**Hand-over note: vertical key duplicator for dimple and track keys**

I visited a locksmith wholesaler who supplies shops and service vans. His customers can copy ordinary edge-cut keys but send dimple and track keys away. He wants a hand-guided bench machine that copies an original into a blank. He would take 1,500 a year.

**Keys and tools**
- Blades 5 to 10 mm wide, 2 to 3 mm thick and up to 40 mm long, with or without a shoulder. The whole upper face must be reachable.
- Standard cutters and tracers: 6 mm shank, 40 mm long. Cutters have 2.5 mm tips and run at 5,500 to 7,000 rpm. Regrinding shortens them by up to 5 mm, and the machine must make up for that.
- Single dimples and long tracks of constant depth. Each cut must lie within 0.05 mm of its place on the original.

**Handling**
- At least 18 mm of free height over a clamped key.
- A full plunge in one pull, without changing grip, under 30 N. The tools must rise by themselves when released.
- A hasty 150 N pull on the plunge control, with the tools already down, must leave no lasting damage.

**Place and supply**
- Counter space 420 mm wide, 400 mm deep and 550 mm high, with every control worked through its travel; the cord is extra.
- At most 25 kg, since one person carries it. In a van nothing may slide about.
- 220 V, 50 Hz, single phase, earthed (Class I). Indoors, dry cutting, brass and nickel-silver chips.
- Up to 40 keys a day, about three minutes each, with pauses.

**Money and maker**
- Works cost should stay under 450 euros.
- We have machining centres, lathes, grinding and an assembly line. Around us are foundries, forges, plastic moulders, sheet-metal and welding shops, extruders, gear cutters, spring makers, heat treaters, platers, painters and the usual catalogue suppliers.

The designer's answer:

## What the keys ask of the machine

A cut within 0.05 mm means that the distance between the two tools must equal the distance between the two keys. That governs the layout more than strength does.

Load cases:
- Plunging: I allow 40 N at the cutter.
- Hasty pull: 150 N at the middle of a grip 149 mm from its shaft, on an 18 mm pinion radius, gives 150 × 149 / 18 = 1,240 N on the tracer.
- Guiding the table: I allow 100 N at the hand.

## Bringing two tools down together

| Question | Option | Result |
|---|---|---|
| Plunge | Rocking arm, 150 mm long | 18 mm of lift tilts the tools by 7°, so dimples lean |
| | **Straight slide carrying both tools** | Tools stay upright; chosen |
| Speed | Induction motor, direct | Below 3,000 rpm at 50 Hz; too slow |
| | High-speed spindle with inverter | Meets the speed, but adds an inverter to a 450 euro machine |
| | **Induction motor and belt** | 2,800 × 55.2 / 25.2 = 6,130 rpm; chosen on cost |
| Motor place | Fixed on the column | Over 105 mm between pulleys, 18 mm of plunge skews the belt by 10° |
| | **Riding on the carriage** | Belt stays in line; a spring must carry the weight |
| Table guides | Dovetails | Running clearance uses up part of the 0.05 mm |
| | **Crossed roller guides** | Play can be set out; chosen |

A 40 mm quill carries the spindle. A yoke ties it to a 30 mm tracer tube 60 mm away. Both slide in one head with 0.03 mm of play, and their bores are cut in one set-up.

The stroke ends with the cutter 0.5 mm above the step on which the key lies. That takes 22.5 mm with a new cutter and 27.5 mm with one reground by 5 mm, so a depth stop under the cover sets it. A fixed stroke would leave the reground cutter 5.5 mm above the step, clear of the blade. A 24-tooth, module 1.5 pinion drives a rack cut into the quill, so the full stroke takes 27.5 / 18 rad = 88° of lever.

The return spring has 3.2 mm wire, a mean diameter of 46.8 mm and 6.5 coils. Its rate is 80,000 × 3.2⁴ / (8 × 46.8³ × 6.5) = 1.57 N/mm. It pushes with 107 N at the top and 150 N at the bottom of the full stroke, against a carriage that I estimate at 60 N.

The motor hangs from a 12 mm steel plate. I estimate its lowest mode at 165 to 185 Hz, above the motor's 47 Hz and the spindle's 102 Hz. This needs a test.

## Finding a dimple, then holding a track

The tracer sits in a sprung stem and leads the cutter by 1 mm, so it centres the table in a dimple before the cutter touches. The stem then comes up solid and sets the depth. For tracks, one screw clamps the stem level with the cutter and another holds the carriage at depth.

Each stem is ground to suit the bore of its own tube, with 0.01 mm of play. The 0.03 mm of the other guides would let the stylus stray by 0.03 / 60 × 80 = 0.04 mm either way. The stylus stands on the flat floor of its socket, since a set screw alone could let it slip up in a hasty pull.

A knob on the head turns an M20 × 1 level screw through a sliding fork, so it stays in reach at any depth. It moves the tracer 6.5 mm either way.

## Guiding the table with one hand

The other hand is on the plunge lever, so two handwheels are out. A joystick pivots on the base and passes through a ball on the table 139 mm higher. The middle of its grip is 315 mm up, so the hand moves 2.3 times as far as the key.

Travel is 24 mm across and 50 mm front to back. One screw locks each direction, for rows of dimples and for the van. Another clamps a latch that swings down in front of the drawer, which would slide out on the road without it.

## Holding both keys alike

Each key lies on a 1.5 mm step between a fixed and a moving jaw. The jaws close to 4.5 mm; with a stop at 5.0 mm they would not grip the narrowest blade. Swing-up stops locate shouldered keys; a loose bar across both vises locates the others. An M8 stud and a wing knob close each jaw.

Dowels, and the guides between base and table, locate the parts from head to left vise. Each pair of dowels meets one round hole and one slot, so a small error in dowel spacing cannot jam the joint.

The right vise has no dowels, since hole positions and dowel play could put it 0.055 mm off. Two M4 screws hold it from above with 0.3 mm of room all round, so it can be set to the tools.

## Weight against stiffness

An iron base would break the mass limit. Its top and walls hold about 0.7 litre, so iron adds 0.7 × (7.2 − 2.7) = 3.2 kg to an estimated 22.4 kg. The head stays iron, because the steel quill and tube slide directly in it.

| Pieces | Material | Process at 1,500 a year | What it asks |
|---|---|---|---|
| Base, column, slides, bracket | Aluminium A356 | Gravity die-cast, milled, painted | Draft, even walls, raised lands to mill |
| Head | Cast iron | Sand-cast, bored, painted | 1° outer draft |
| Cover; drawer | ABS V0; ABS | Injection moulded | Draft, no undercuts |
| Grips, wing knobs | Phenolic | Moulded | Limited thickness |
| Quill, tracer tube, stem, feed shaft, joystick | C45 | Turned, running seats ground | Reliefs, chamfers |
| Spindle, pinion, feed lever | 42CrMo4 | Turned; pinion hobbed | Flats or cross holes for torque |
| Clamp base, jaws | C45 | Milled, blackened; jaws hardened | Open slots |
| Stylus | O1 | Turned, hardened | Plain shank |
| Yoke, pulleys, nose cap | 6061-T6 | Milled or turned | Bar sizes |
| Tracer knob, collar, hub, sleeve, knob cores, post, level screw | Free-cutting steel | Turned | Stock diameters |
| Small lock screws, feed lock, its bush | Brass | Turned | Thread reliefs |
| Motor plate, gauge arm, drawer latch | S235 | Laser cut; motor slots milled | Flat outlines |
| Runners, back plate | DC01 | Laser cut; runners bent | Bend radii |

Bought: motor, belt, 6001 bearings, VR4-80 guides, ball joints, cutter, electrical parts, springs to drawing, pins and screws.

## Building it from the base up

1. Fit runners and feet to the base. Wire the column, dowel it and bolt it on.
2. Fit the lower guides and slide and the drawer's latch, then the upper guides and slide. Set out each slide's play before the next piece covers its screws.
3. Build the vises on the clamp base and mount it. Add bracket, ball joints and joystick.
4. Assemble quill, yoke and tracer. Push them into the head from below, add the feed, and bolt the head on.
5. Fit spring, motor plate, pulleys and belt. Wire the motor and close the column.
6. Fit tracer knob, cover, tools and drawer. Clamp two like blanks, drilled and reamed near both ends, against the stops of the vises. Lower ground pins in the tools' place into the holes at one end, then at the other, and shift the right vise until they enter at both; then tighten it. Holes at one end alone would let it stand askew by 0.6 / 34 × 30 = 0.5 mm over 30 mm of key. Level the tools and test the earth.

## Check against the brief

| Target | Verdict |
|---|---|
| Blades 5 to 10 mm wide | Met: the jaws take 4.5 to 10.5 mm. Blades 2 to 3 mm thick stand 0.5 to 1.5 mm above them, and 24 mm of cross travel spans the upper face |
| 40 mm blade length | Met: tools reach 46 mm from the shoulder |
| Tool shank and length | Met: 6 mm reamed sockets, 13 mm deep for the tracer and 13.5 mm for the cutter |
| 5,500 to 7,000 rpm | Met: 6,130 rpm before slip |
| 5 mm regrinding | Met: the tracer adjusts by 6.5 mm, and the stroke grows from 22.5 to 22.5 + 5 = 27.5 mm. With the plug out and the cover off, the user turns the depth stop back by as much as the cutter has lost. It must be turned forward again before a new cutter is fitted, which could otherwise run up to 5 − 0.5 = 4.5 mm below the step, into the jaws. At full stroke, 3 mm remain between the motor and the head bolts |
| Cut within 0.05 mm | Not shown, and to be tested. The right vise is set to the tools on each machine. A free stem adds 0.01 / 60 × 80 = 0.013 mm either way, quill and tube can twist by 0.03 mm in their bores, and the cutter's shank can sit 0.005 mm off centre in its socket, which widens the cut by as much on each side. That leaves 0.05 − 0.013 − 0.03 − 0.005 = 0.002 mm for setting the vise, too little for pins in drilled holes. Before the trial cuts, quill and tube must be ground to 0.01 mm of play, as the stem is, which leaves 0.05 − 0.013 − 0.01 − 0.005 = 0.022 mm, and the holes in the setting blanks must be reamed to suit the pins |
| 18 mm free height | Met: 19 mm under the tracer over a 3 mm blade |
| One pull, under 30 N | Met by calculation: 88° at most; (150 − 60 + 40 + 9) × 18 / 149 = 17 N at the bottom, before friction |
| Self-return | Met by calculation: 107 N against about 60 N |
| 150 N pull | To be tested. The column's front corner is the weak spot; I estimate it nears yield at 200 N |
| 420 × 400 × 550 mm | Met: 365 × 355 × 489 mm with every control worked through its travel and the drawer shut |
| 25 kg | Met by estimate, 22.4 kg; to be weighed |
| Secure in a van | Met once bolted down: both table directions lock, and the latch holds the drawer |
| 220 V, Class I | Supply met; earth to be tested on each machine |
| Dry cutting, brass and nickel-silver chips | Open: the slides cover their guides and the spindle bearings are shielded, but the model has no chip guard for the user's eyes yet; one must be drawn |
| 40 keys a day | To be tested. The motor's thermal protector may trip if it is left running |
| 450 euros | Not costed; the pieces must be priced before release. Served by the belt drive, castings, mouldings and catalogue guides |

Weak spots, all still open:
- A sideways push on the joystick tips the loose machine at about 220 N × 96 / 371 = 57 N. That is below the 100 N I allow, so it must be bolted to the counter or the van. Four M5 × 80 studs with washers and nuts must come in the box; they aren't in the model yet. They take the place of the foot screws and reach through a top up to 45 mm thick. At 100 N the two on the lifting side hold (100 × 371 − 220 × 96) / 192 = 83 N together.
- The plain toggle switch alone would let the cutter restart when the supply returns. The mains plug therefore has a no-volt release, which drops out with the supply and is reset by hand. This spares the column a larger opening. The reset starts the cutter if the toggle is still on, so a label on the plug, still to be added, must say to switch off first.
- The moving jaws lift by about a tenth of a millimetre when clamped. Both lift the same way, so original and blank tilt together; the trial cuts must show how closely. If they differ too much, the moving jaws' 5.1 mm guide holes must fit their 5 mm pins more closely.

To the buyer: the closer fit of quill and tube, the trial cuts, the 150 N pull, the chip guard, the studs, the plug's label and the costing still hold up the release. The machine must be bolted down before it is used.

design.py (build123d, millimetres) builds the pieces and their assembly, and ends with product, the parts list, where each made piece names the folder of its shop programs. Part 1 of 3:

FILE: design.py
"""Vertical key duplicator: a fixed head with a sliding quill and tracer, over two vises on a cross slide."""
from functools import cache
from math import acos, cos, degrees, pi, radians, sin, tan
from typing import NamedTuple

from build123d import *


UP, DOWN, LEFT, RIGHT, FRONT, BACK = (0, 0, 1), (0, 0, -1), (-1, 0, 0), (1, 0, 0), (0, -1, 0), (0, 1, 0)
SIDES = (-1, 1)
PITCH = {3: 0.5, 4: 0.7, 5: 0.8, 6: 1, 8: 1.25, 10: 1.5, 12: 1.75}
STOCK, END_STOCK, DRAFT = 1.5, 3.5, 2  # on the castings
PLAY, GUIDE_PLAY, STEM_PLAY = 0.05, 0.03, 0.01  # of running fits, of the ground guides and of the tracer stem, taken off the shaft
FRAME_DOWEL, DOWEL, DOWEL_IN, TIGHT = (6, 14), (4, 12), 8, 0.02  # dowels from the head to the left vise keep it under the cutter
SLOT_PLAY, SLOT_SLACK = 0.02, 1  # of a dowel in its slot, across and along
LOCK_WASHER_T = 0.5  # toothed washers keep the M4 screws in thin sheet tight

# Tools and travels
TOOL_Y, CUTTER_X, SPACING = 86, -24, 60
SHANK_D = 6  # the sockets take the standard 6 mm shank of key cutters and tracers
TRACER_X = CUTTER_X + SPACING
STROKE, CROSS_TRAVEL, TRAVEL_FRONT, TRAVEL_BACK = 22.5, 12, 22, 28  # the stroke of a new cutter ends 0.5 above the step that the key lies on
REGRIND = 5  # the depth stop is turned back by up to so much as the cutter gets shorter

# Base, measured from the middle of its lower front edge
FOOT_D, FOOT_H, FOOT_IN = 30, 14, 16
BASE_W, BASE_L, BASE_H, BASE_R, BASE_WALL, BASE_DRAFT = 224, 272, 72, 20, 6, 3
PAD_W, PAD_Y, PAD_H, NOSE_W = 156, (22, 142), 76, 106
DRAWER_W, DRAWER_H, DRAWER_L, DRAWER_WALL, DRAWER_Y, OPENING_H = 146, 46, 134, 2.5, 2, 58
RUNNER_T, RUNNER_L, RUNNER_Y, RUNNER_X, RUNNER_PITCH, RUNNER_LIP, RUNNER_FLANGE = 1.5, 120, 87, 85, 80, 12, 18
RUNNER_IN, RUNNER_DROP = DRAWER_W / 2 + 0.8, DRAWER_H + 1
PULL_D, PULL_L, PULL_DROP = 20, 13, 19
LATCH_AT, LATCH_W, LATCH_L, LATCH_T, LATCH_SLEEVE = (41, 71), 14, 31, 2, (10, 6.4, 3)  # the sleeve brings the latch in front of the drawer

# Column and head
COLUMN_W, COLUMN_L, COLUMN_H, COLUMN_WALL, COLUMN_END, COLUMN_FOOT, COLUMN_Y = 112, 54, 182.5, 5, 14, 6, 258
COLUMN_BOLTS = [(s * 40, y) for s in SIDES for y in (-42, -18)]  # from the back face
COLUMN_DOWELS = [(s * 47, -30) for s in SIDES]
SWITCH_Z, THROW, FUSE_Z, PANEL_Y, GLAND_Z, BACK_T = 82, 24, 55, -26, 35, 1.5
TERMINAL_AT, CAPACITOR_AT, EARTH_AT, CLIP_AT, BACK_EARTH_AT, BOSS_H = (-22, 60), (-22, 105), (12, 28), (12, 125), (30, 28), 8
CORD_D, LEAD_X, LEAD_Y, OUTLET_X, OUTLET_Z = 7, 22, -17, -40, -60  # the motor's cord rolls in a loop between grommet and outlet
HEAD_W, HEAD_FRONT, HEAD_H, HEAD_R, HEAD_WALL, HEAD_FLOOR, HEAD_DRAFT = 128, -34, 132, 14, 4, 7, 1
HEAD_BACK = COLUMN_Y - TOOL_Y
NOTCH_X, NOTCH_Y, LEDGE_H, FACE_X = 20, 30, 81, 62
DECK_H, DECK_Y, JOURNAL_H, TUBE_ROOF, VENTS = 67, 26, 40, 71, (74, 92, 110)
WINDOW_W, WINDOW_Y, WINDOW_X, WINDOW_H = 34, (14, 47), -18, 47  # for the pinion, whose teeth clear its round corners over the shaft's end play
PLATE_W, PLATE_H, PLATE_T, PLATE_EDGE, PLATE_Z = 90, 79, 0.8, 3.5, 40
COVER_H, COVER_LAP, COVER_WALL, COVER_R, COVER_SLOPE, COVER_KNEE, BAND_H = 63, 13, 3, 10, 13, 112, 15
COVER_SCREW_Y, COVER_SCREW_Z, COVER_IN, BAND_OUT = 64, 7, 0.5, 0.5
SPIGOT_IN = 3.5  # the rim is milled to fit the cover
COVER_SLEEVE_D, COVER_SLEEVE_L = 6, 4  # the cover's screws tighten on steel sleeves that stand on the rim

# Quill, spindle and drive, measured from the underside of the yoke
YOKE_W, YOKE_L, YOKE_H, SLIT_W, PINCH_X = 110, 50, 16, 3, -48
QUILL_D, QUILL_H, QUILL_BORE, NECK_D, NECK_H, FLANGE_D, FLANGE_H = 40, 146, 22, 35, 21, 44, 4
CAP_T, CAP_CIRCLE = 3, 34
BEARING_BORE, BEARING_D, BEARING_W = 12, 28, 8  # shielded ball bearing 6001-2Z C3
BEARING_Z = (-3, QUILL_H + NECK_H - BEARING_W)
NOSE_D, HOLDER_Z, SOCKET_L, TOOL_OUT, GRUB_UP = 16, -30, 13.5, 27, 9  # for standard tools 40 long
MODULE, TEETH, BACKLASH, PINION_W, PINION_HUB_D, PINION_HUB_W = 1.5, 24, 0.1, 16, 26, 13
PINION_R, RACK_Y, RACK_GAPS = MODULE * TEETH / 2, QUILL_D / 2 - MODULE, range(-3, 10)
SHAFT_D, SHAFT_Y, SHAFT_Z, SHAFT_ENDS = 16, RACK_Y + PINION_R, 26, (-66, 107)
MESH_Z, PIN_X = YOKE_H + SHAFT_Z, CUTTER_X + (PINION_W + PINION_HUB_W) / 2
SLEEVE_D, HUB_D, HUB_X, HUB_L, HUB_BORE_L, LEVER_X, LEVER_SEAT = 32, 30, 88, 22, 19.5, 98, 13.5
ROD_D, GRIP_D, GRIP_L, GRIP_THREAD, LEVER_L, JOYSTICK_L = 12, 32, 88, 24, 105, 254
SCOOP_R, SCOOP_ARC, SCOOP_FLOOR = 14, 65, 14.2
MOUNT_T, MOUNT_W, MOTOR_D, MOTOR_L, MOTOR_Y, MOTOR_SHAFT, MOTOR_HOLES, TENSION = 12, 76, 88, 92, 102, 10, 52, 6
STOP_AT, STOP_L = (-45, 34), 60  # the stop bolt can shorten the stroke by 2.3, and lengthen it by REGRIND
SMALL_PULLEY, LARGE_PULLEY, PULLEY_H, PULLEY_LIP, BELT_W, BELT_T, BELT_Z = 24, 54, 19, 2, 8, 1.2, 14  # 2,800 rpm to 6,100
CROWN, CROWN_LAND = 0.25, 1.3  # the crown keeps the belt off the lips
PULLEY_Z = QUILL_H + NECK_H

# Tracer
TUBE_D, TUBE_SPIGOT, TUBE_H, TUBE_NOSE, STEM_D, STEM_H, STEM_LEAD = 30, 24, 84, 8, 15, 92, 1
STEM_FIT = STEM_D - STEM_PLAY  # the stylus leads the cutter by STEM_LEAD, and is level with it when pressed home
KNOB_D, KNOB_H, KNOB_Z, COLLAR_H, COLLAR_Z, ADJUST_D, ADJUST_L, ADJUST_NOSE = 29, 11, 113, 11, YOKE_H + LEDGE_H - STOCK, 18, 28, 9
LEVEL_D, LEVEL_L, LEVEL_Z, TIP_D, TIP_L, FORK_D, FORK_L, STEM_BORE, CROSS_PIN = 20, 12, 62, 8, 12, 10, STROKE + REGRIND + 10, 28, 3
ADJUST_NOSE_D = 16  # the knob's nose, with its spring pin flush at both ends, passes the core of the M18x1 thread
SCREW_D, SCREW_W, SCREW_REACH = 14, 14, 20  # the small lock screws
LOCK_D, LOCK_W, LOCK_X, LOCK_GAP, BUSH_D, BUSH_W, BUSH_L, BUSH_THREAD = 26, 11, 70, 0.3, 16, 5, 9, 10

# Cross slide
TABLE_X, LOWER_Y, UPPER_Y = 14, 82, 74
LOWER_W, LOWER_L, LOWER_H, UPPER_W, UPPER_Y_ENDS, UPPER_H, SLIDE_R, LAND = 192, 108, 20, 114, (-81, 99), 22, 14, 1
RAIL_L, RAIL_W, RAIL_H, RAIL_PITCH, RAIL_EDGE, RAIL_GAP = 80, 11, 11, 40, 4.5, 0.8  # crossed roller guide VR4-80
RAIL_AT, RAIL_SHIFT, UPPER_SHIFT, RAIL_RELIEF, RAIL_SUNK = 36, -10, -5, 0.5, 2  # the fixed rails lie against milled shoulders
SEAT_H, GIB_GAP, GIB_Z, GIB_PITCH, CUTTER_R = RAIL_H - LAND - RAIL_SUNK, 1, 5, 50, 8
STOP_X, PLUG_AT = 74, (38, -64)
EAR_XS, EAR_Y, EAR_W, EAR_Z, TRACK_X = (-72, -60), 43, 14, 31, -55.5  # for the table's lock screw
BAR_W, BAR_T, BAR_H, BAR_Y, BAR_PITCH, THUMB_D, THUMB_L, THUMB_Y, LOCK_FLAT = 86, 12, 16, 13, 64, 22, 16, -3, 52.5
STICK_X, STICK_Y, STICK_LEAN, BALL_Z, EYE_Z, BOOT_H = -153, 150, 1.6, 56, 59, 17
BRACKET_X, BRACKET_T, BRACKET_W, BRACKET_FOOT, BRACKET_PAD = -107, 23, 30, 12, (61, 103, 36)
BRACKET_SCREWS, BRACKET_DOWELS = [(75, -8), (75, 8), (92, 0)], [(86, -13), (86, 13)]

# Vises, measured from the middle of the key on the clamp base
CLAMP_Y, CLAMP_H, JAW_L, JAW_H, FIXED_W, MOVING_W, JAW_GAP = 90, 18, 45, 21, 14, 30, 6
TONGUE_X, TONGUE_H, HEEL_X, STEP, STUD_Z, GUIDE_Y, SPRING_SEAT = 20.5, 4.5, 25, 1.5, 10.5, 10.5, 10
JAW_CLOSE, JAW_OPEN, KEEPER_AT = 4.5, 1.5, (14.5, -17)  # 4.5 to 10.5 wide, so that a blade of 5 is gripped
JAW_DOWEL_X = 4  # so far from the fixed jaw's face that their seats are cut in one set-up with it
TIP_SLOTS, TIP_SLOT_W, TIP_SLOT_H = (5, 11.5, 18), 1.6, 2.5
TIP_STOP_L, TIP_STOP_H, TIP_STOP_T = 100, 5, 1.5
GAUGE_W, GAUGE_T, GAUGE_H, LUG_W, LUG_NOSE, HINGE_D, HINGE_Z = 22, 6, 20.5, 6, 2, 2, 2.5
HINGE_Y, FIXED_X = -JAW_L / 2 - GAUGE_T / 2 - 0.2, -JAW_GAP / 2 - FIXED_W
CORE_AF, CORE_HEX, CORE_D, CORE_L, THRUST_T = 22, 9, 14, 29, 1.6
WING_NECK, WING_AT, WING_W, WING_L, WING_T, WING_TURN = 22, 49, 44, 30, 10, 50
POST_AT, POST_D, POST_H, PIVOT_D, ARM_T, ARM_W, ARM_L, ARM_TAIL, ARM_ANGLE = (5, 123), 16, 42, 8, 5, 20, 66, 14, 158

# Heights above the bench
COLUMN_Z = FOOT_H + BASE_H + LAND
HEAD_Z = COLUMN_Z + COLUMN_H
YOKE_Z = HEAD_Z - YOKE_H
LOWER_Z = FOOT_H + PAD_H + LAND
UPPER_Z = LOWER_Z + LOWER_H + 2 * LAND
TABLE_Z = UPPER_Z + UPPER_H + LAND


class Bore(NamedTuple):
    """A drilled, reamed or tapped hole; seat is the diameter and depth of its counterbore."""
    at: tuple
    along: tuple
    d: float
    depth: float
    kind: str = "drill"
    seat: tuple = (0, 0)
    fine: float = 0

    @property
    def pitch(self):
        return self.fine or PITCH[self.d]

    @property
    def drill(self):
        """Diameter and full depth of the drill that goes first."""
        if self.kind == "tap":
            return round(self.d - self.pitch + 0.01, 1), self.depth + 3 * self.pitch
        return (round(self.d - (0.2 if self.d < 13 else 0.5), 1), self.depth + 1) if self.kind == "ream" else (self.d, self.depth)

    def place(self, depth=None):
        """Where a screw sits in it: on its seat, or so deep."""
        origin = Vector(self.at) + Vector(self.along) * (self.seat[1] if depth is None else depth)
        return Location(Plane(origin, z_dir=-Vector(self.along)))


def revolved(profile, mode=Mode.ADD, at=Location()):
    """Revolves corners (diameter, z) about Z."""
    ends = [(0, z) for d, z in (profile[-1], profile[0]) if d]
    with BuildSketch(Plane.XZ) as half:
        Polygon(*[(d / 2, z) for d, z in profile], *ends, align=None)
    add(at * Solid.revolve(half.sketch.face(), 360, Axis.Z), mode=mode)


def stepped(z, *lands, edge=0.5):
    """Corners of a stepped round that starts at z; lands are (diameter, length), and outside corners are chamfered."""
    corners, widths = [], [0, *(d for d, _ in lands), 0]
    broken = lambda step: edge if step >= edge + 0.5 else step if step > 0.2 else 0
    for (d, length), before, after in zip(lands, widths, widths[2:]):
        first, last = broken((d - before) / 2), broken((d - after) / 2)
        corners += [(d - 2 * first, z), (d, z + first), (d, z + length - last), (d - 2 * last, z + length)]
        z += length
    return list(dict.fromkeys((round(d, 3), round(z, 3)) for d, z in corners))


def bored(*holes):
    for hole in holes:
        d, depth = hole.drill
        wall = [(hole.seat[0], 0), (hole.seat[0], -hole.seat[1])] if hole.seat[0] else []
        wall += [(hole.d, -hole.seat[1]), (hole.d, -hole.depth)]
        wall += [(d, -hole.depth), (d, -depth)] if d < hole.d else []
        revolved([*wall, (0, -depth - 0.18 * d)], Mode.SUBTRACT, hole.place(0))


def slot_plan(hole, slot, stock=0.0):
    """The second seat of a pair of dowels, drawn out toward the first."""
    with BuildSketch(Plane(slot.at, Vector(slot.at) - Vector(hole.at), slot.along)) as plan:
        SlotOverall(slot.d + SLOT_SLACK - 2 * stock, slot.d + SLOT_PLAY - 2 * stock)
    return plan.sketch


def dowel_seats(hole, slot):  # a hole and a slot, so that the distance between the dowels may stray
    bored(hole)
    extrude(slot_plan(hole, slot), slot.depth, slot.along, mode=Mode.SUBTRACT)


def round_cut(d, z0, z1, at=Location()):
    revolved([(d, z0), (d, z1)], Mode.SUBTRACT, at)


def grooved(d, z0, z1):
    add(Solid.make_cylinder(40, z1 - z0, Plane.XY.offset(z0)) - Solid.make_cylinder(d / 2, z1 - z0, Plane.XY.offset(z0)), mode=Mode.SUBTRACT)


def block(xs, ys, zs, r=0.0, taper=0.0, mode=Mode.ADD):
    """A block between the limits, with corners of radius r, that tapers from the first z toward the second."""
    size = abs(xs[1] - xs[0]), abs(ys[1] - ys[0])
    with BuildPart() as body:
        with BuildSketch():
            RectangleRounded(*size, r) if r else Rectangle(*size)
        extrude(amount=abs(zs[1] - zs[0]), taper=taper)
    add(Pos(sum(xs) / 2, sum(ys) / 2, zs[0]) * Rot(0 if zs[1] > zs[0] else 180, 0, 0) * body.part, mode=mode)


def span(size, middle=0.0):
    return middle - size / 2, middle + size / 2


def top_edges(part):
    return part.faces().sort_by(Axis.Z)[-1].edges()


def blend_lands(part, z, r):
    """Fillets the foot of whatever stands on the level face at z."""
    fillet([edge for face in part.faces().filter_by(Plane.XY).filter_by_position(Axis.Z, z - 0.01, z + 0.01) for wire in face.inner_wires() for edge in wire.edges()], r)


def lean(height, angle=DRAFT):
    return height * tan(radians(angle))


# ---------------------------------------------------------------- base and drawer
RAIL_INNER, RAIL_OUTER = RAIL_AT - RAIL_W + RAIL_EDGE, RAIL_AT + RAIL_W - RAIL_EDGE
FOOT_HOLES = [Bore((s * (BASE_W / 2 - FOOT_IN), y, 0), UP, 5, 12, "tap") for s in SIDES for y in (FOOT_IN, BASE_L - FOOT_IN)]
RUNNER_HOLES = [Bore((s * RUNNER_X, y, OPENING_H), UP, 4, 8, "tap") for s in SIDES for y in span(RUNNER_PITCH, RUNNER_Y)]
BASE_BOLT_HOLES = [Bore((x, COLUMN_Y + y, OPENING_H + 2), UP, 6.6, 16, seat=(12, 3)) for x, y in COLUMN_BOLTS]
BASE_DOWEL_HOLES = [Bore((x, COLUMN_Y + y, BASE_H + LAND), DOWN, FRAME_DOWEL[0], BASE_WALL + 2, "ream") for x, y in COLUMN_DOWELS]
BASE_RAIL_HOLES = [Bore((x, LOWER_Y + s * RAIL_INNER, PAD_H - RAIL_SUNK), DOWN, 4, 11, "tap") for s in SIDES for x in span(RAIL_PITCH, TABLE_X)]
BASE_BAR_HOLES = [Bore((x, BAR_Y, PAD_H), DOWN, 5, 12, "tap") for x in span(BAR_PITCH)]
SOCKET_HOLE = Bore((-BASE_W / 2, STICK_Y, BALL_Z - FOOT_H), RIGHT, 8, 22, "tap", (20, 3.5))
LATCH_HOLE = Bore((LATCH_AT[0], 3.4, LATCH_AT[1]), BACK, 6, 18, "tap", (12, 1.3))
RAIL_BEDS = [(sorted((s * inner, s * (RAIL_AT + RAIL_W + 2))), depth) for s in SIDES  # the seat of a fixed rail, and the relief under a moving one
             for inner, depth in ((RAIL_AT - RAIL_W, RAIL_SUNK), (RAIL_AT, RAIL_SUNK + RAIL_RELIEF))]
BASE_BEDS = [(span(RAIL_L + 2 * CROSS_TRAVEL + 12, TABLE_X), [LOWER_Y + y for y in ys], (PAD_H - depth, PAD_H)) for ys, depth in RAIL_BEDS]
STOP_SLOTS = [(TABLE_X + s * (STOP_X - CROSS_TRAVEL - 2.5), s * (PAD_W / 2 + 16)) for s in SIDES]  # the cross travel ends in these


@cache
def base_outside():
    with BuildPart() as body:
        block(span(BASE_W), (0, BASE_L), (-STOCK, BASE_H), BASE_R, BASE_DRAFT)
        fillet(top_edges(body), 5)
        block(span(PAD_W), PAD_Y, (BASE_H, PAD_H + STOCK), 8, 20)
        block(span(COLUMN_W + 2 * COLUMN_FOOT), (COLUMN_Y - COLUMN_L - COLUMN_FOOT, COLUMN_Y), (BASE_H, BASE_H + LAND + STOCK), 8, 20)
        blend_lands(body, BASE_H, 3)
        block(span(NOSE_W), (-20, 50), (BASE_H - 6, PAD_H + STOCK), 12, 30)
        block(span(BASE_W), (0, BASE_L), (-STOCK, PAD_H + 10), BASE_R, BASE_DRAFT, Mode.INTERSECT)
    return body.part


@cache
def base_hollow():
    roof = BASE_H - BASE_WALL
    with BuildPart() as room:
        block(span(BASE_W - 2 * BASE_WALL), (BASE_WALL, BASE_L - BASE_WALL), (-STOCK, roof), BASE_R - BASE_WALL, BASE_DRAFT)
        fillet(top_edges(room), 3)
        block(span(DRAWER_W + 6), (-10, 20), (-STOCK, OPENING_H), taper=DRAFT)
        for x, y, _ in (hole.at for hole in FOOT_HOLES):
            out = (1 if x > 0 else -1), (1 if y > BASE_L / 2 else -1)
            block((x - 9 * out[0], x + 20 * out[0]), (y - 9 * out[1], y + 20 * out[1]), (roof, -STOCK), 8, DRAFT, Mode.SUBTRACT)
        for x, y, _ in (hole.at for hole in RUNNER_HOLES):
            block(span(28, x * 0.95), span(14, y), (roof, OPENING_H - STOCK), 5, DRAFT, Mode.SUBTRACT)
        for x, y, _ in (hole.at for hole in BASE_BOLT_HOLES):
            revolved([(18, roof - 5), (20, roof)], Mode.SUBTRACT, Pos(x, y))
        block((-BASE_W / 2 - 5, -BASE_W / 2 + 18), span(22, STICK_Y), (roof, SOCKET_HOLE.at[2] - 11), 5, DRAFT, Mode.SUBTRACT)
        block(span(DRAWER_W - 6), span(5, DRAWER_Y + DRAWER_L + 2.2), (roof, OPENING_H - 10), 0, DRAFT, Mode.SUBTRACT)  # rib, and stop of the drawer
    return room.part

def make_base():
    with BuildPart() as base:
        add(base_outside())
        add(base_hollow(), mode=Mode.SUBTRACT)
        block(span(BASE_W + 2), (-1, BASE_L + 1), (-STOCK, 0), mode=Mode.SUBTRACT)
        block(span(BASE_W), (-1, PAD_Y[1] + 5), (PAD_H, PAD_H + STOCK), mode=Mode.SUBTRACT)
        block(span(BASE_W), (PAD_Y[1] + 5, BASE_L), (BASE_H + LAND, PAD_H), mode=Mode.SUBTRACT)
        for x, y, _ in (hole.at for hole in RUNNER_HOLES):
            block(span(30, x * 0.95), span(18, y), (OPENING_H - STOCK, OPENING_H), mode=Mode.SUBTRACT)
        for xs in STOP_SLOTS:
            block(xs, span(9, LOWER_Y), (BASE_H + 0.5, PAD_H), 4, mode=Mode.SUBTRACT)
        for bed in BASE_BEDS:
            block(*bed, 4.5, mode=Mode.SUBTRACT)
        bored(*FOOT_HOLES, *RUNNER_HOLES, *BASE_BOLT_HOLES, *BASE_RAIL_HOLES, *BASE_BAR_HOLES, SOCKET_HOLE, LATCH_HOLE)
        dowel_seats(*BASE_DOWEL_HOLES)
    return base.part


def make_runner():
    web = RUNNER_IN + RUNNER_T / 2
    with BuildPart() as runner:
        with BuildSketch(Plane.XZ):
            with BuildLine():
                FilletPolyline((web + RUNNER_FLANGE, -RUNNER_T / 2), (web, -RUNNER_T / 2), (web, -RUNNER_DROP - RUNNER_T / 2), (web - RUNNER_LIP, -RUNNER_DROP - RUNNER_T / 2), radius=1.5 * RUNNER_T)
            trace(line_width=RUNNER_T)
        extrude(amount=RUNNER_L / 2, both=True)
        with Locations(*[(RUNNER_X, y) for y in span(RUNNER_PITCH)]):
            Hole(4.5 / 2)
    return runner.part


PULL_HOLE = Bore((0, lean(PULL_DROP, 1), -PULL_DROP), (0, cos(radians(1)), sin(radians(1))), 4.5, 4)


def drawer_form(inset):
    with BuildPart() as form:
        block(span(DRAWER_W - 2 * inset), (inset, DRAWER_L - inset), (0, inset - DRAWER_H), 4.5 - inset, 1)
        fillet(form.faces().sort_by(Axis.Z)[0].edges(), 3.3 - inset)
    return form.part


def make_drawer():
    with BuildPart() as drawer:
        add(drawer_form(0))
        add(drawer_form(DRAWER_WALL), mode=Mode.SUBTRACT)
        bored(PULL_HOLE)
    return drawer.part


PULL, PULL_NECK, PULL_R = [(14, 0), (14, 6), (PULL_D - 2, 6), (PULL_D, 7), (PULL_D, PULL_L)], (9, 2, 6), 4
PULL_THREAD = Bore((0, 0, 0), UP, 4, 7, "tap")


def make_drawer_knob():
    with BuildPart() as knob:
        revolved(PULL)
        fillet(top_edges(knob), PULL_R)
        grooved(*PULL_NECK)
        bored(PULL_THREAD)
    return knob.part


def latch_plan():
    with BuildSketch() as plan:
        with Locations(((LATCH_L - LATCH_W) / 2, 0)):
            SlotOverall(LATCH_L, LATCH_W)
        Circle(LATCH_SLEEVE[1] / 2, mode=Mode.SUBTRACT)
    return plan.sketch


def make_drawer_latch():  # drawn open; swung down and clamped, it keeps the drawer shut in a van
    with BuildPart() as latch:
        extrude(latch_plan(), LATCH_T)
    return latch.part

# ---------------------------------------------------------------- column
COLUMN_FOOT_HOLES = [Bore((x, y, 0), UP, 6, COLUMN_END + 3, "tap") for x, y in COLUMN_BOLTS]
COLUMN_TOP_HOLES = [Bore((x, y, COLUMN_H), DOWN, 6, COLUMN_END + 3, "tap") for x, y in COLUMN_BOLTS]
COLUMN_DOWEL_HOLES = [Bore((x, y, z), way, FRAME_DOWEL[0] - TIGHT, DOWEL_IN, "ream") for z, way in ((0, UP), (COLUMN_H, DOWN)) for x, y in COLUMN_DOWELS]
COLUMN_LEAD_HOLE = Bore((LEAD_X, LEAD_Y, COLUMN_H), DOWN, 12, COLUMN_END + 2)
BACK_HOLES = [Bore((s * 34, 0, z), FRONT, 4, 10, "tap") for s in SIDES for z in (COLUMN_END / 2, COLUMN_H - COLUMN_END / 2)]
BOSS_HOLES = [Bore((x, COLUMN_WALL + BOSS_H - COLUMN_L, z), FRONT, 4, 8, "tap") for x, z in (TERMINAL_AT, CAPACITOR_AT, EARTH_AT, CLIP_AT)]
INWARD = (-cos(radians(DRAFT)), sin(radians(DRAFT)), 0)
PANEL_X = COLUMN_W / 2 - lean(STOCK - PANEL_Y)
SWITCH_HOLE = Bore((PANEL_X, PANEL_Y, SWITCH_Z), INWARD, 12.2, COLUMN_WALL + 1)
FUSE_HOLE = Bore((PANEL_X, PANEL_Y, FUSE_Z), INWARD, 12, COLUMN_WALL + 2, "tap", fine=1)


def column_plan(grow, z, r):
    half, front = COLUMN_W / 2 + grow, -COLUMN_L - grow
    narrow = half - lean(STOCK - front)
    with BuildSketch(Plane.XY.offset(z)) as plan:
        Polygon((-half, STOCK), (-narrow, front), (narrow, front), (half, STOCK), align=None)
        fillet(plan.vertices().group_by(Axis.Y)[0], r)
    return plan.sketch


@cache
def column_outside():
    with BuildPart() as body:
        extrude(column_plan(COLUMN_FOOT, -END_STOCK, 12 + COLUMN_FOOT), END_STOCK + 3)
        post = extrude(column_plan(0, 3, 12), COLUMN_H + END_STOCK - 3)
        fillet([e for e in body.edges().filter_by_position(Axis.Z, 3, 3) if e.center().Y < 0 and post.distance_to(e.center()) < 0.01], COLUMN_FOOT - 0.5)
        with BuildSketch(Plane.XZ.offset(-STOCK)), Locations((0, COLUMN_H / 2)):
            Rectangle(2 * COLUMN_W, COLUMN_H + 2 * END_STOCK)
        extrude(amount=2 * COLUMN_L, taper=DRAFT, mode=Mode.INTERSECT)
    return body.part


@cache
def column_hollow():
    with BuildPart() as room:
        with BuildSketch(Plane.XZ.offset(-STOCK)), Locations((0, COLUMN_H / 2)):
            RectangleRounded(COLUMN_W - 2 * COLUMN_WALL, COLUMN_H - 2 * COLUMN_END + 2, 9)
        extrude(amount=COLUMN_L + STOCK - COLUMN_WALL, taper=DRAFT)
        fillet(room.faces().sort_by(Axis.Y)[0].edges(), 6)
        for hole in BOSS_HOLES:
            revolved([(12, 0), (14, -BOSS_H)], Mode.SUBTRACT, hole.place())
    return room.part


def make_column():
    with BuildPart() as column:
        add(column_outside())
        add(column_hollow(), mode=Mode.SUBTRACT)
        block(span(2 * COLUMN_W), (-2 * COLUMN_L, 0), (0, COLUMN_H), mode=Mode.INTERSECT)
        bored(*COLUMN_FOOT_HOLES, *COLUMN_TOP_HOLES, *COLUMN_DOWEL_HOLES, COLUMN_LEAD_HOLE, *BACK_HOLES, *BOSS_HOLES, SWITCH_HOLE, FUSE_HOLE)
    return column.part


def back_plate_plan():
    with BuildSketch() as plan:
        with Locations((0, COLUMN_H / 2)):
            RectangleRounded(COLUMN_W - 2, COLUMN_H - 2, 4)
        with Locations(*[(hole.at[0], hole.at[2]) for hole in BACK_HOLES], BACK_EARTH_AT):
            Circle(4.5 / 2, mode=Mode.SUBTRACT)
        with Locations((0, GLAND_Z)):
            Circle(16.2 / 2, mode=Mode.SUBTRACT)
    return plan.sketch


def make_back_plate():
    with BuildPart() as plate:
        extrude(back_plate_plan(), BACK_T)
    return plate.part


# ---------------------------------------------------------------- head and cover
def head_plan(grow, z, notch=True):
    """The head's outline at its foot, grown all round."""
    half, front, back = HEAD_W / 2 + grow, HEAD_FRONT - grow, HEAD_BACK + grow
    corner = [(NOTCH_X + grow, front), (NOTCH_X + grow, NOTCH_Y - grow), (half, NOTCH_Y - grow)] if notch else [(half, front)]
    with BuildSketch(Plane.XY.offset(z)) as plan:
        Polygon((-half, front), *corner, (half, back), (-half, back), align=None)
        corners = plan.vertices()
        inside = [v for v in corners if abs(v.X - NOTCH_X - grow) + abs(v.Y - NOTCH_Y + grow) < 0.01]
        fillet([v for v in corners if v not in inside], HEAD_R + grow)
        if inside:
            fillet(plan.vertices().sort_by_distance(inside[0])[0], 8 - grow)
    return plan.sketch


def head_in(z):
    """How far the draft has drawn the head's wall in at height z."""
    return lean(z + STOCK, HEAD_DRAFT)


NAMEPLATE_AT = Pos(0, HEAD_FRONT + head_in(PLATE_Z), PLATE_Z) * Rot(90 - HEAD_DRAFT, 0, 0)
PLATE_SCREWS = [(x, y) for x in span(PLATE_W - 2 * PLATE_EDGE) for y in span(PLATE_H - 2 * PLATE_EDGE)]
PLATE_HOLES = [Bore(tuple((NAMEPLATE_AT * Pos(x, y)).position), tuple(-Plane(NAMEPLATE_AT).z_dir), 2.5, 6) for x, y in PLATE_SCREWS]
HEAD_BOLT_HOLES = [Bore((x, HEAD_BACK + y, HEAD_FLOOR + 1), DOWN, 6.6, HEAD_FLOOR + 3, seat=(12, 2.5)) for x, y in COLUMN_BOLTS]
HEAD_DOWEL_HOLES = [Bore((x, HEAD_BACK + y, 0), UP, FRAME_DOWEL[0], HEAD_FLOOR + 1, "ream") for x, y in COLUMN_DOWELS]
HEAD_LEAD_HOLE = Bore((LEAD_X, HEAD_BACK + LEAD_Y, 0), UP, 12, HEAD_FLOOR + 1)
KNOB_HOLE = Bore((TRACER_X, 0, COLLAR_Z - YOKE_H + 3), DOWN, ADJUST_D, 15, "tap", (KNOB_D + 4, 3), 1)
SHAFT_HOLE = Bore((HEAD_W / 2, SHAFT_Y, SHAFT_Z), LEFT, SHAFT_D, HEAD_W + 3, "ream", (SLEEVE_D + 2, HEAD_W / 2 - FACE_X))
BUSH_HOLE = Bore((HEAD_W / 2, 0, SHAFT_Z), LEFT, BUSH_THREAD, 18, "tap", (BUSH_D + 1, HEAD_W / 2 - FACE_X), 1)
COVER_Z = HEAD_H - COVER_LAP
HEAD_COVER_HOLES = [Bore((s * (HEAD_W / 2 - SPIGOT_IN), COVER_SCREW_Y, COVER_Z + COVER_SCREW_Z), (-s, 0, 0), 4, 9, "tap") for s in SIDES]
AIR_HOLES = [Bore((13 * k, HEAD_BACK, z), FRONT, 8, 8) for z in (92, 106) for k in range(-3, 4)]  # let the warm air out
CLIP_FACE_D = 26


@cache
def head_outside():
    with BuildPart() as blend:  # from the ledge into the walls, running out toward the ledge's rounded edge
        extrude(head_plan(3, LEDGE_H), -1)
        extrude(head_plan(-head_in(LEDGE_H), LEDGE_H), 5, taper=HEAD_DRAFT)
        blend_lands(blend, LEDGE_H, 3)
        extrude(head_plan(-head_in(LEDGE_H) - 4, LEDGE_H, notch=False), 3.5, taper=64, mode=Mode.INTERSECT)
    with BuildPart() as body:
        extrude(head_plan(0, -STOCK, notch=False), LEDGE_H + STOCK, taper=HEAD_DRAFT)
        fillet(top_edges(body), 4)
        extrude(head_plan(0, -STOCK), HEAD_H + STOCK, taper=HEAD_DRAFT)
        add(blend.part)
    return body.part


@cache
def head_hollow():
    with BuildPart() as room:
        extrude(head_plan(-head_in(HEAD_H) - HEAD_WALL, HEAD_FLOOR), HEAD_H - HEAD_FLOOR)
        fillet(room.faces().sort_by(Axis.Z)[0].edges(), 3)
        block(span(2 * HEAD_W), (2 * HEAD_FRONT, DECK_Y + 1), (0, DECK_H), 0, HEAD_DRAFT, Mode.SUBTRACT)
        for xs in ((-HEAD_W, WINDOW_X - WINDOW_W / 2 - 5), (WINDOW_X + WINDOW_W / 2 + 5, HEAD_W)):
            block(xs, (0, SHAFT_Y + 15), (0, JOURNAL_H), 5, DRAFT, Mode.SUBTRACT)
        block((-HEAD_W, STOP_AT[0] + 9), (0, STOP_AT[1] + 8), (0, DECK_H), 5, DRAFT, Mode.SUBTRACT)  # the depth stop lands on it
        block(span(12, TRACER_X), (0, NOTCH_Y + 15), (TUBE_ROOF - 12, TUBE_ROOF - STOCK), 3)  # vents the room over the tracer tube
        for s in SIDES:  # pads for the cover screws
            block(span(10, s * (HEAD_W / 2 - 5.5)), span(14, COVER_SCREW_Y), (COVER_Z - 2, HEAD_H), 3, mode=Mode.SUBTRACT)
        for y in VENTS:  # air for the motor
            block(span(70), span(7, y), (HEAD_FLOOR, -STOCK), 3, DRAFT)
    return room.part


def make_head():
    with BuildPart() as head:
        add(head_outside())
        add(head_hollow(), mode=Mode.SUBTRACT)
        block(span(HEAD_W + 2), (HEAD_FRONT - 1, HEAD_BACK + 1), (-STOCK, 0), mode=Mode.SUBTRACT)
        extrude(head_plan(1, COVER_Z) - head_plan(-SPIGOT_IN, COVER_Z), COVER_LAP, mode=Mode.SUBTRACT)
        round_cut(QUILL_D, 0, DECK_H, Pos(CUTTER_X, 0))
        round_cut(TUBE_D, 0, TUBE_ROOF, Pos(TRACER_X, 0))
        block(span(WINDOW_W, WINDOW_X), WINDOW_Y, (0, WINDOW_H), CUTTER_R + 1, mode=Mode.SUBTRACT)
        round_cut(CLIP_FACE_D, -HEAD_W / 2, -FACE_X, Pos(0, SHAFT_Y, SHAFT_Z) * Rot(0, 90, 0))
        bored(*PLATE_HOLES, *HEAD_BOLT_HOLES, HEAD_LEAD_HOLE, KNOB_HOLE, SHAFT_HOLE, BUSH_HOLE, *HEAD_COVER_HOLES, *AIR_HOLES)
        dowel_seats(*HEAD_DOWEL_HOLES)
    return head.part


def nameplate_plan():
    with BuildSketch() as plan:
        RectangleRounded(PLATE_W, PLATE_H, 1)
        with Locations(*PLATE_SCREWS):
            Circle(2.9 / 2, mode=Mode.SUBTRACT)
    return plan.sketch


def make_nameplate():
    with BuildPart() as plate:
        extrude(nameplate_plan(), PLATE_T)
    return plate.part


COVER_FACE_X = HEAD_W / 2 + BAND_OUT - lean(COVER_SCREW_Z, HEAD_DRAFT)
COVER_HOLES = [Bore((s * (COVER_FACE_X + 0.1), COVER_SCREW_Y, COVER_SCREW_Z), (-s, 0, 0), COVER_SLEEVE_D + 0.2, 5) for s in SIDES]


@cache
def cover_form(inset):
    with BuildPart() as form:
        extrude(head_plan(-COVER_IN - inset, 0), COVER_H - inset, taper=3)
        split(bisect_by=Plane(Pos(0, COVER_KNEE, COVER_H) * Rot(-COVER_SLOPE, 0, 0)).offset(-inset), keep=Keep.BOTTOM)
        fillet(form.edges().filter_by(Axis.X).group_by(Axis.Z)[-1].sort_by(Axis.Y)[-1], 60 - inset)
        roof = [face for face in form.faces() if face.normal_at().Z > 0.9]
        fillet([e for face in roof for e in face.edges() if abs(e.center().Y - COVER_KNEE) > 10 or abs(e.center().X) > 10], COVER_R - inset)
        if inset:
            extrude(head_plan(0.6 - SPIGOT_IN, 0), BAND_H, taper=HEAD_DRAFT)
        else:
            extrude(head_plan(BAND_OUT, 0), BAND_H, taper=HEAD_DRAFT)
            fillet(form.faces().filter_by(Plane.XY).sort_by(Axis.Z)[1].outer_wire().edges(), 1.2)
    return form.part


def make_cover():
    with BuildPart() as cover:
        add(cover_form(0))
        add(cover_form(COVER_WALL), mode=Mode.SUBTRACT)
        bored(*COVER_HOLES)
    return cover.part


# ---------------------------------------------------------------- quill, spindle and drive
YOKE_BORES = [(CUTTER_X, QUILL_D), (TRACER_X, TUBE_SPIGOT)]
PINCH_HOLE = Bore((PINCH_X, -YOKE_L / 2, YOKE_H / 2), BACK, 5.5, YOKE_L / 2, seat=(10, 5))
PINCH_THREAD = Bore((PINCH_X, SLIT_W / 2, YOKE_H / 2), BACK, 5, 16, "tap")
YOKE_GRUB = Bore((CUTTER_X, -YOKE_L / 2, YOKE_H / 2), BACK, 5, 8, "tap")
YOKE_LOCK_HOLE = Bore((TRACER_X, YOKE_L / 2, YOKE_H / 2), FRONT, 6, 17, "tap")


def make_yoke():
    with BuildPart() as yoke:
        block(span(YOKE_W), span(YOKE_L), (0, YOKE_H), 2)
        for x, d in YOKE_BORES:
            round_cut(d, 0, YOKE_H, Pos(x, 0))
        block((-YOKE_W / 2, CUTTER_X), span(SLIT_W), (0, YOKE_H), mode=Mode.SUBTRACT)
        bored(PINCH_HOLE, PINCH_THREAD, YOKE_GRUB, YOKE_LOCK_HOLE)
    return yoke.part


QUILL = stepped(-FLANGE_H, (FLANGE_D, FLANGE_H), (QUILL_D - GUIDE_PLAY, QUILL_H), (NECK_D, NECK_H))
PRELOAD_H = 2  # of the wave spring under the upper bearing
QUILL_SEATS = [(BEARING_D, -FLANGE_H, BEARING_Z[0] + BEARING_W), (BEARING_D + 0.01, BEARING_Z[1] - PRELOAD_H, PULLEY_Z)]  # J6 below, where the cap holds the ring; H7 above, where it slides
CAP_SCREWS = [tuple(at.position)[:2] for at in PolarLocations(CAP_CIRCLE / 2, 3, 90)]
QUILL_CAP_HOLES = [Bore((x, y, -FLANGE_H), UP, 3, 6.5, "tap") for x, y in CAP_SCREWS]


def make_quill():
    with BuildPart() as quill:
        revolved(QUILL)
        round_cut(QUILL_BORE, -FLANGE_H, PULLEY_Z)
        for seat in QUILL_SEATS:
            round_cut(*seat)
        with BuildSketch(Plane.YZ), Locations(*[(RACK_Y, MESH_Z + k * pi * MODULE) for k in RACK_GAPS]):  # the rack
            half = lambda y: (pi * MODULE / 2 + BACKLASH) / 2 + lean(y, 20)
            Polygon(*[(y, s * half(y)) for y, s in ((-1.25 * MODULE, -1), (2, -1), (2, 1), (-1.25 * MODULE, 1))], align=None)
        extrude(amount=QUILL_D, both=True, mode=Mode.SUBTRACT)
        bored(*QUILL_CAP_HOLES)
    return quill.part


CAP_LIP = FLANGE_H + BEARING_Z[0]
CAP, CAP_BORE, CAP_RECESS = stepped(-CAP_T, (FLANGE_D, CAP_T), (BEARING_D - 0.1, CAP_LIP), edge=0.3), NOSE_D + 0.5, 23
CAP_HOLES = [Bore((x, y, -CAP_T), UP, 3.4, CAP_T + 1) for x, y in CAP_SCREWS]


def make_nose_cap():
    with BuildPart() as cap:
        revolved(CAP)
        round_cut(CAP_BORE, -CAP_T, 0)
        round_cut(CAP_RECESS, 0, CAP_LIP)
        bored(*CAP_HOLES)
    return cap.part


SEAT_D, SPACER_D, SPACER_BORE, SPACER_L = BEARING_BORE + 0.005, 16, BEARING_BORE + 0.1, BEARING_Z[1] - BEARING_Z[0] - BEARING_W  # k5 seats

SPINDLE = stepped(HOLDER_Z, (NOSE_D, BEARING_Z[0] - HOLDER_Z), (SEAT_D, BEARING_W + 1), (BEARING_BORE - 0.05, SPACER_L - 2), (SEAT_D, BEARING_W + 1),
                  (BEARING_BORE - 0.02, PULLEY_H - 3), (10, 10))
SPINDLE_SOCKET = Bore((0, 0, HOLDER_Z), UP, SHANK_D, SOCKET_L, "ream")
SPINDLE_GRUB = Bore((0, NOSE_D / 2, HOLDER_Z + GRUB_UP), FRONT, 4, NOSE_D / 2 - 0.5, "tap")
PULLEY_GRUB_Z, FLAT = 5, 1
SPINDLE_FLAT = (span(2 * BEARING_BORE), (BEARING_BORE / 2 - FLAT, BEARING_BORE / 2 + 0.2), span(6, PULLEY_Z + PULLEY_GRUB_Z))


def make_spindle():
    with BuildPart() as spindle:
        revolved(SPINDLE)
        bored(SPINDLE_SOCKET, SPINDLE_GRUB)
        block(*SPINDLE_FLAT, mode=Mode.SUBTRACT)
    return spindle.part


def make_spacer():
    with BuildPart() as spacer:
        revolved([(SPACER_D, 0), (SPACER_D, SPACER_L)])
        round_cut(SPACER_BORE, 0, SPACER_L)
    return spacer.part


def pulley_profile(d):
    hub = BELT_Z - BELT_W / 2 - 2
    return stepped(0, (17, 1), (SMALL_PULLEY + 2 * PULLEY_LIP, hub - 1), (d + 2 * PULLEY_LIP, PULLEY_H + 1 - hub), edge=0.4)


PULLEY_TRACK = span(BELT_W + 1, BELT_Z)
PULLEY_GRUB = Bore((0, SMALL_PULLEY / 2 + PULLEY_LIP, PULLEY_GRUB_Z), FRONT, 5, 11.5, "tap")


def make_pulley(d, bore):
    with BuildPart() as pulley:
        revolved(pulley_profile(d))
        grooved(d - 2 * CROWN, *PULLEY_TRACK)
        with BuildSketch(Plane.XZ):
            with BuildLine():
                crown = SagittaArc((d / 2 - CROWN, PULLEY_TRACK[1] - CROWN_LAND), (d / 2 - CROWN, PULLEY_TRACK[0] + CROWN_LAND), CROWN)
                Line(crown @ 1, crown @ 0)
            make_face()
        revolve()
        round_cut(bore, 0, PULLEY_H + 1)
        bored(PULLEY_GRUB)
    return pulley.part


def make_spindle_pulley():
    return make_pulley(SMALL_PULLEY, BEARING_BORE)


def make_motor_pulley():
    return make_pulley(LARGE_PULLEY, MOTOR_SHAFT)


MOTOR_SCREWS, MOTOR_SLOT_W = [(x, y) for x in span(MOTOR_HOLES) for y in span(MOTOR_HOLES, MOTOR_Y)], 6
STOP_HOLE = Bore((*STOP_AT, MOUNT_T), DOWN, 6, MOUNT_T + 2, "tap")


def motor_plate_plan():
    left, half, back = STOP_AT[0] - 7, MOUNT_W / 2, MOTOR_Y + MOUNT_W / 2
    with BuildSketch() as plan:
        Polygon((left, -25), (8, -25), (8, 42), (half, 58), (half, back), (-half, back), (-half, 72), (left, 46), align=None)
        fillet(plan.vertices(), 12)
        with Locations((CUTTER_X, 0)):
            Circle((NECK_D + 0.2) / 2, mode=Mode.SUBTRACT)
        with Locations((0, MOTOR_Y)):
            SlotCenterToCenter(TENSION, 16, 90, mode=Mode.SUBTRACT)
    return plan.sketch


def make_motor_plate():  # so thick that the motor's lowest mode lies well above the speeds of motor and spindle
    with BuildPart() as plate:
        extrude(motor_plate_plan(), MOUNT_T)
        with BuildSketch(), Locations(*MOTOR_SCREWS):
            SlotCenterToCenter(TENSION, MOTOR_SLOT_W, 90)
        extrude(amount=MOUNT_T, mode=Mode.SUBTRACT)
        bored(STOP_HOLE)
    return plate.part


# ---------------------------------------------------------------- feed
PINION = stepped(-PINION_W / 2, (2 * (PINION_R + MODULE), PINION_W), (PINION_HUB_D, PINION_HUB_W))
PINION_PIN = Bore((-PINION_HUB_D / 2, 0, PIN_X - CUTTER_X), RIGHT, 5, PINION_HUB_D + 1)


def make_pinion():
    base, root, tip = PINION_R * cos(radians(20)), PINION_R - 1.25 * MODULE, PINION_R + MODULE + 0.2
    involute = lambda r: degrees(tan(acos(base / r)) - acos(base / r))
    half = lambda r: degrees((pi * MODULE / 2 + BACKLASH) / 2 / PINION_R) - involute(PINION_R) + involute(max(r, base))
    flank = lambda side, r: (r * cos(radians(half(r))), side * r * sin(radians(half(r))))
    with BuildSketch() as gap:
        with BuildLine():
            for side in SIDES:
                Line(flank(side, root), flank(side, base))
                Spline(*[flank(side, base + (tip - base) * k / 5) for k in range(6)])
            for r in (root, tip):
                ThreePointArc(flank(-1, r), (r, 0), flank(1, r))
        make_face()
    with BuildPart() as pinion:
        revolved(PINION)
        with BuildSketch(), PolarLocations(0, TEETH, 180 / TEETH):
            add(gap.sketch)
        extrude(amount=PINION_W / 2, both=True, mode=Mode.SUBTRACT)
        round_cut(SHAFT_D, -PINION_W, PINION_W + PINION_HUB_W)
        bored(PINION_PIN)
    return pinion.part


FEED_SHAFT = stepped(SHAFT_ENDS[0], (SHAFT_D - PLAY, SHAFT_ENDS[1] - SHAFT_ENDS[0]))
CLIP_GROOVE = (12, -FACE_X - 1.4, -FACE_X - 0.05)  # DIN 6799 12
SHAFT_HOLES = [Bore((-SHAFT_D / 2, 0, z), RIGHT, d, SHAFT_D + 1, kind) for z, d, kind in ((PIN_X, 5, "drill"), (LEVER_X, 10, "ream"))]


def make_feed_shaft():
    with BuildPart() as shaft:
        revolved(FEED_SHAFT)
        grooved(*CLIP_GROOVE)
        bored(*SHAFT_HOLES)
    return shaft.part


SLEEVE = stepped(0, (SLEEVE_D, HUB_X - FACE_X - 0.4))
HUB = stepped(0, (HUB_D, HUB_L), edge=1.5)

# The lever passes through the shaft as its cross pin and screws into the far side of the hub
HUB_HOLES = [Bore((-HUB_D / 2, 0, LEVER_X - HUB_X), RIGHT, 10, HUB_D / 2, seat=(ROD_D + 0.5, HUB_D / 2 - LEVER_SEAT)),
             Bore((0, 0, LEVER_X - HUB_X), RIGHT, 6, HUB_D / 2 + 3, "tap")]


def make_feed_sleeve():
    with BuildPart() as sleeve:
        revolved(SLEEVE)
        round_cut(SHAFT_D, 0, SLEEVE[-1][1])
    return sleeve.part


def make_hub():
    with BuildPart() as hub:
        revolved(HUB)
        round_cut(SHAFT_D, 0, HUB_BORE_L)
        bored(*HUB_HOLES)
    return hub.part


LEVER_THREAD = 9
LEVER = stepped(-LEVER_SEAT - 1, (6, LEVER_THREAD), (10 - 0.02, 2 * LEVER_SEAT + 1 - LEVER_THREAD), (ROD_D, LEVER_L - LEVER_SEAT + GRIP_THREAD))
JOYSTICK = stepped(0, (ROD_D - PLAY, JOYSTICK_L + GRIP_THREAD), edge=1)
JOYSTICK_THREAD = Bore((0, 0, 0), UP, 8, 18, "tap")
GRIP_HOLE = Bore((0, 0, 0), UP, ROD_D, GRIP_THREAD + 4, "tap")
GRIP_CORE = [(9.8, 0), (8.4, GRIP_L - 12)]


def make_feed_lever():
    with BuildPart() as lever:
        revolved(LEVER)
    return lever.part


def make_joystick():
    with BuildPart() as rod:
        revolved(JOYSTICK)
        bored(JOYSTICK_THREAD)
    return rod.part


@cache
def grip_form():
    r, belly = GRIP_D / 2, GRIP_L - GRIP_D / 2
    with BuildPart() as scoop:
        with BuildSketch(), Locations((SCOOP_ARC + SCOOP_R, 0)):
            Circle(SCOOP_R)
        revolve(axis=Axis.Y, revolution_arc=40)
    with BuildPart() as grip:
        with BuildSketch(Plane.XZ):
            with BuildLine():
                Polyline((0, GRIP_L), (0, 0), (8.5, 0), (10, 7))
                Spline((10, 7), (10.3, 26), (11.5, 44), (14.6, 61), (r, belly), tangents=((0, 1), (0, 1)))
                RadiusArc((r, belly), (0, GRIP_L), -r)
            make_face()
        revolve()
        with PolarLocations(0, 3, 90), Locations(Pos(SCOOP_FLOOR - SCOOP_ARC, 0, belly - 10) * Rot(0, -30, 0)):
            add(scoop.part, mode=Mode.SUBTRACT)
    return grip.part


def make_grip():
    with BuildPart() as grip:
        add(grip_form())
        revolved(GRIP_CORE, Mode.SUBTRACT)
        bored(GRIP_HOLE)
    return grip.part


# ---------------------------------------------------------------- tracer
# Knob and collar stay on the ledge. The knob's cross pin slides in the fork of the level screw, and so turns it at any depth of feed
TUBE = stepped(-TUBE_NOSE, (LEVEL_D, TUBE_NOSE + 1), (TUBE_SPIGOT - 0.02, YOKE_H - 1), (TUBE_D - GUIDE_PLAY, TUBE_H - YOKE_H))
TUBE_THREAD_L, TUBE_ROOM, TUBE_RELIEF = 29, 32, (LEVEL_D - 1.4, -1, 1)
TUBE_LOCK_HOLE = Bore((0, TUBE_SPIGOT / 2, YOKE_H / 2), FRONT, 6.6, 6)
STEM = stepped(0, (STEM_FIT, STEM_H))
STEM_SOCKET = (SHANK_D, 0, SOCKET_L - 0.5)  # the stylus stands on its flat floor
STEM_GRUB = Bore((0, -STEM_D / 2, GRUB_UP), BACK, 4, STEM_D / 2 - 0.8, "tap")
STEM_PIN = Bore((-STEM_D / 2, 0, STEM_H - TIP_L / 2), RIGHT, CROSS_PIN - TIGHT, STEM_D + 1, "ream")
LEVEL_SCREW = stepped(-TIP_L, (TIP_D - 0.1, TIP_L), (LEVEL_D, LEVEL_L), (FORK_D, FORK_L), edge=0.7)
LEVEL_HOLE = Bore((-TIP_D / 2, 0, -(TIP_L + STEM_LEAD) / 2), RIGHT, CROSS_PIN + STEM_LEAD, TIP_D + 1)
FORK_SLOT = span(CROSS_PIN + 0.3), (LEVEL_L + 2, LEVEL_L + FORK_L + 3)  # clears the free middle of the ISO 8748 pin, 3.25 at most
ADJUST_END = -ADJUST_L - ADJUST_NOSE
ADJUSTER = stepped(ADJUST_END, (ADJUST_NOSE_D, ADJUST_NOSE), (ADJUST_D, ADJUST_L), (KNOB_D, KNOB_H), edge=1)
ADJUST_RELIEF, ADJUST_BORE = (16.4, -2.5, 0), (FORK_D + 0.5, FORK_L + 1)
ADJUST_PIN = Bore((-ADJUST_NOSE_D / 2, 0, ADJUST_END + 4), RIGHT, CROSS_PIN, ADJUST_NOSE_D + 1, "ream")
COLLAR = stepped(0, (KNOB_D, COLLAR_H), edge=1)
STYLUS_TIP, STYLUS_NECK = 2.5, 8
STYLUS = [(STYLUS_TIP, 0), (STYLUS_TIP, STYLUS_NECK - 2), (SHANK_D - 0.01, STYLUS_NECK), (SHANK_D - 0.01, TOOL_OUT + SOCKET_L - 1), (SHANK_D - 1, TOOL_OUT + SOCKET_L - 0.5)]


def make_tracer_tube():
    with BuildPart() as tube:
        revolved(TUBE)
        grooved(*TUBE_RELIEF)
        round_cut(STEM_D, -TUBE_NOSE, TUBE_H)
        round_cut(LEVEL_D - 1, TUBE_H - TUBE_ROOM, TUBE_H)
        round_cut(LEVEL_D, TUBE_H - TUBE_THREAD_L, TUBE_H)
        bored(TUBE_LOCK_HOLE)
    return tube.part


def make_tracer_stem():
    with BuildPart() as stem:
        revolved(STEM)
        round_cut(TIP_D, STEM_H - STEM_BORE, STEM_H)
        round_cut(*STEM_SOCKET)
        bored(STEM_GRUB, STEM_PIN)
    return stem.part


def make_level_screw():  # its fine thread sets the height of the stylus
    with BuildPart() as screw:
        revolved(LEVEL_SCREW)
        across, along = FORK_SLOT
        with BuildSketch(Plane.YZ), Locations((0, sum(along) / 2)):
            RectangleRounded(across[1] - across[0], along[1] - along[0], 1.5)
        extrude(amount=FORK_D, both=True, mode=Mode.SUBTRACT)
        bored(LEVEL_HOLE)
    return screw.part


def make_tracer_knob():  # it has the pitch of the level screw, and the collar locks it on the ledge
    with BuildPart() as knob:
        revolved(ADJUSTER)
        grooved(*ADJUST_RELIEF)
        round_cut(ADJUST_BORE[0], ADJUST_END, ADJUST_END + ADJUST_BORE[1])
        bored(ADJUST_PIN)
    return knob.part


def make_tracer_collar():
    with BuildPart() as collar:
        revolved(COLLAR)
        round_cut(ADJUST_D, 0, COLLAR_H)
    return collar.part


def make_stylus():
    with BuildPart() as stylus:
        revolved(STYLUS)
    return stylus.part


LOCK_REACH = LOCK_X - TRACER_X - (TUBE_D - GUIDE_PLAY) / 2 - LOCK_GAP
FEED_LOCK = stepped(-LOCK_REACH, (6, LOCK_REACH - 2), (13, 2), (LOCK_D, LOCK_W), edge=0.7)
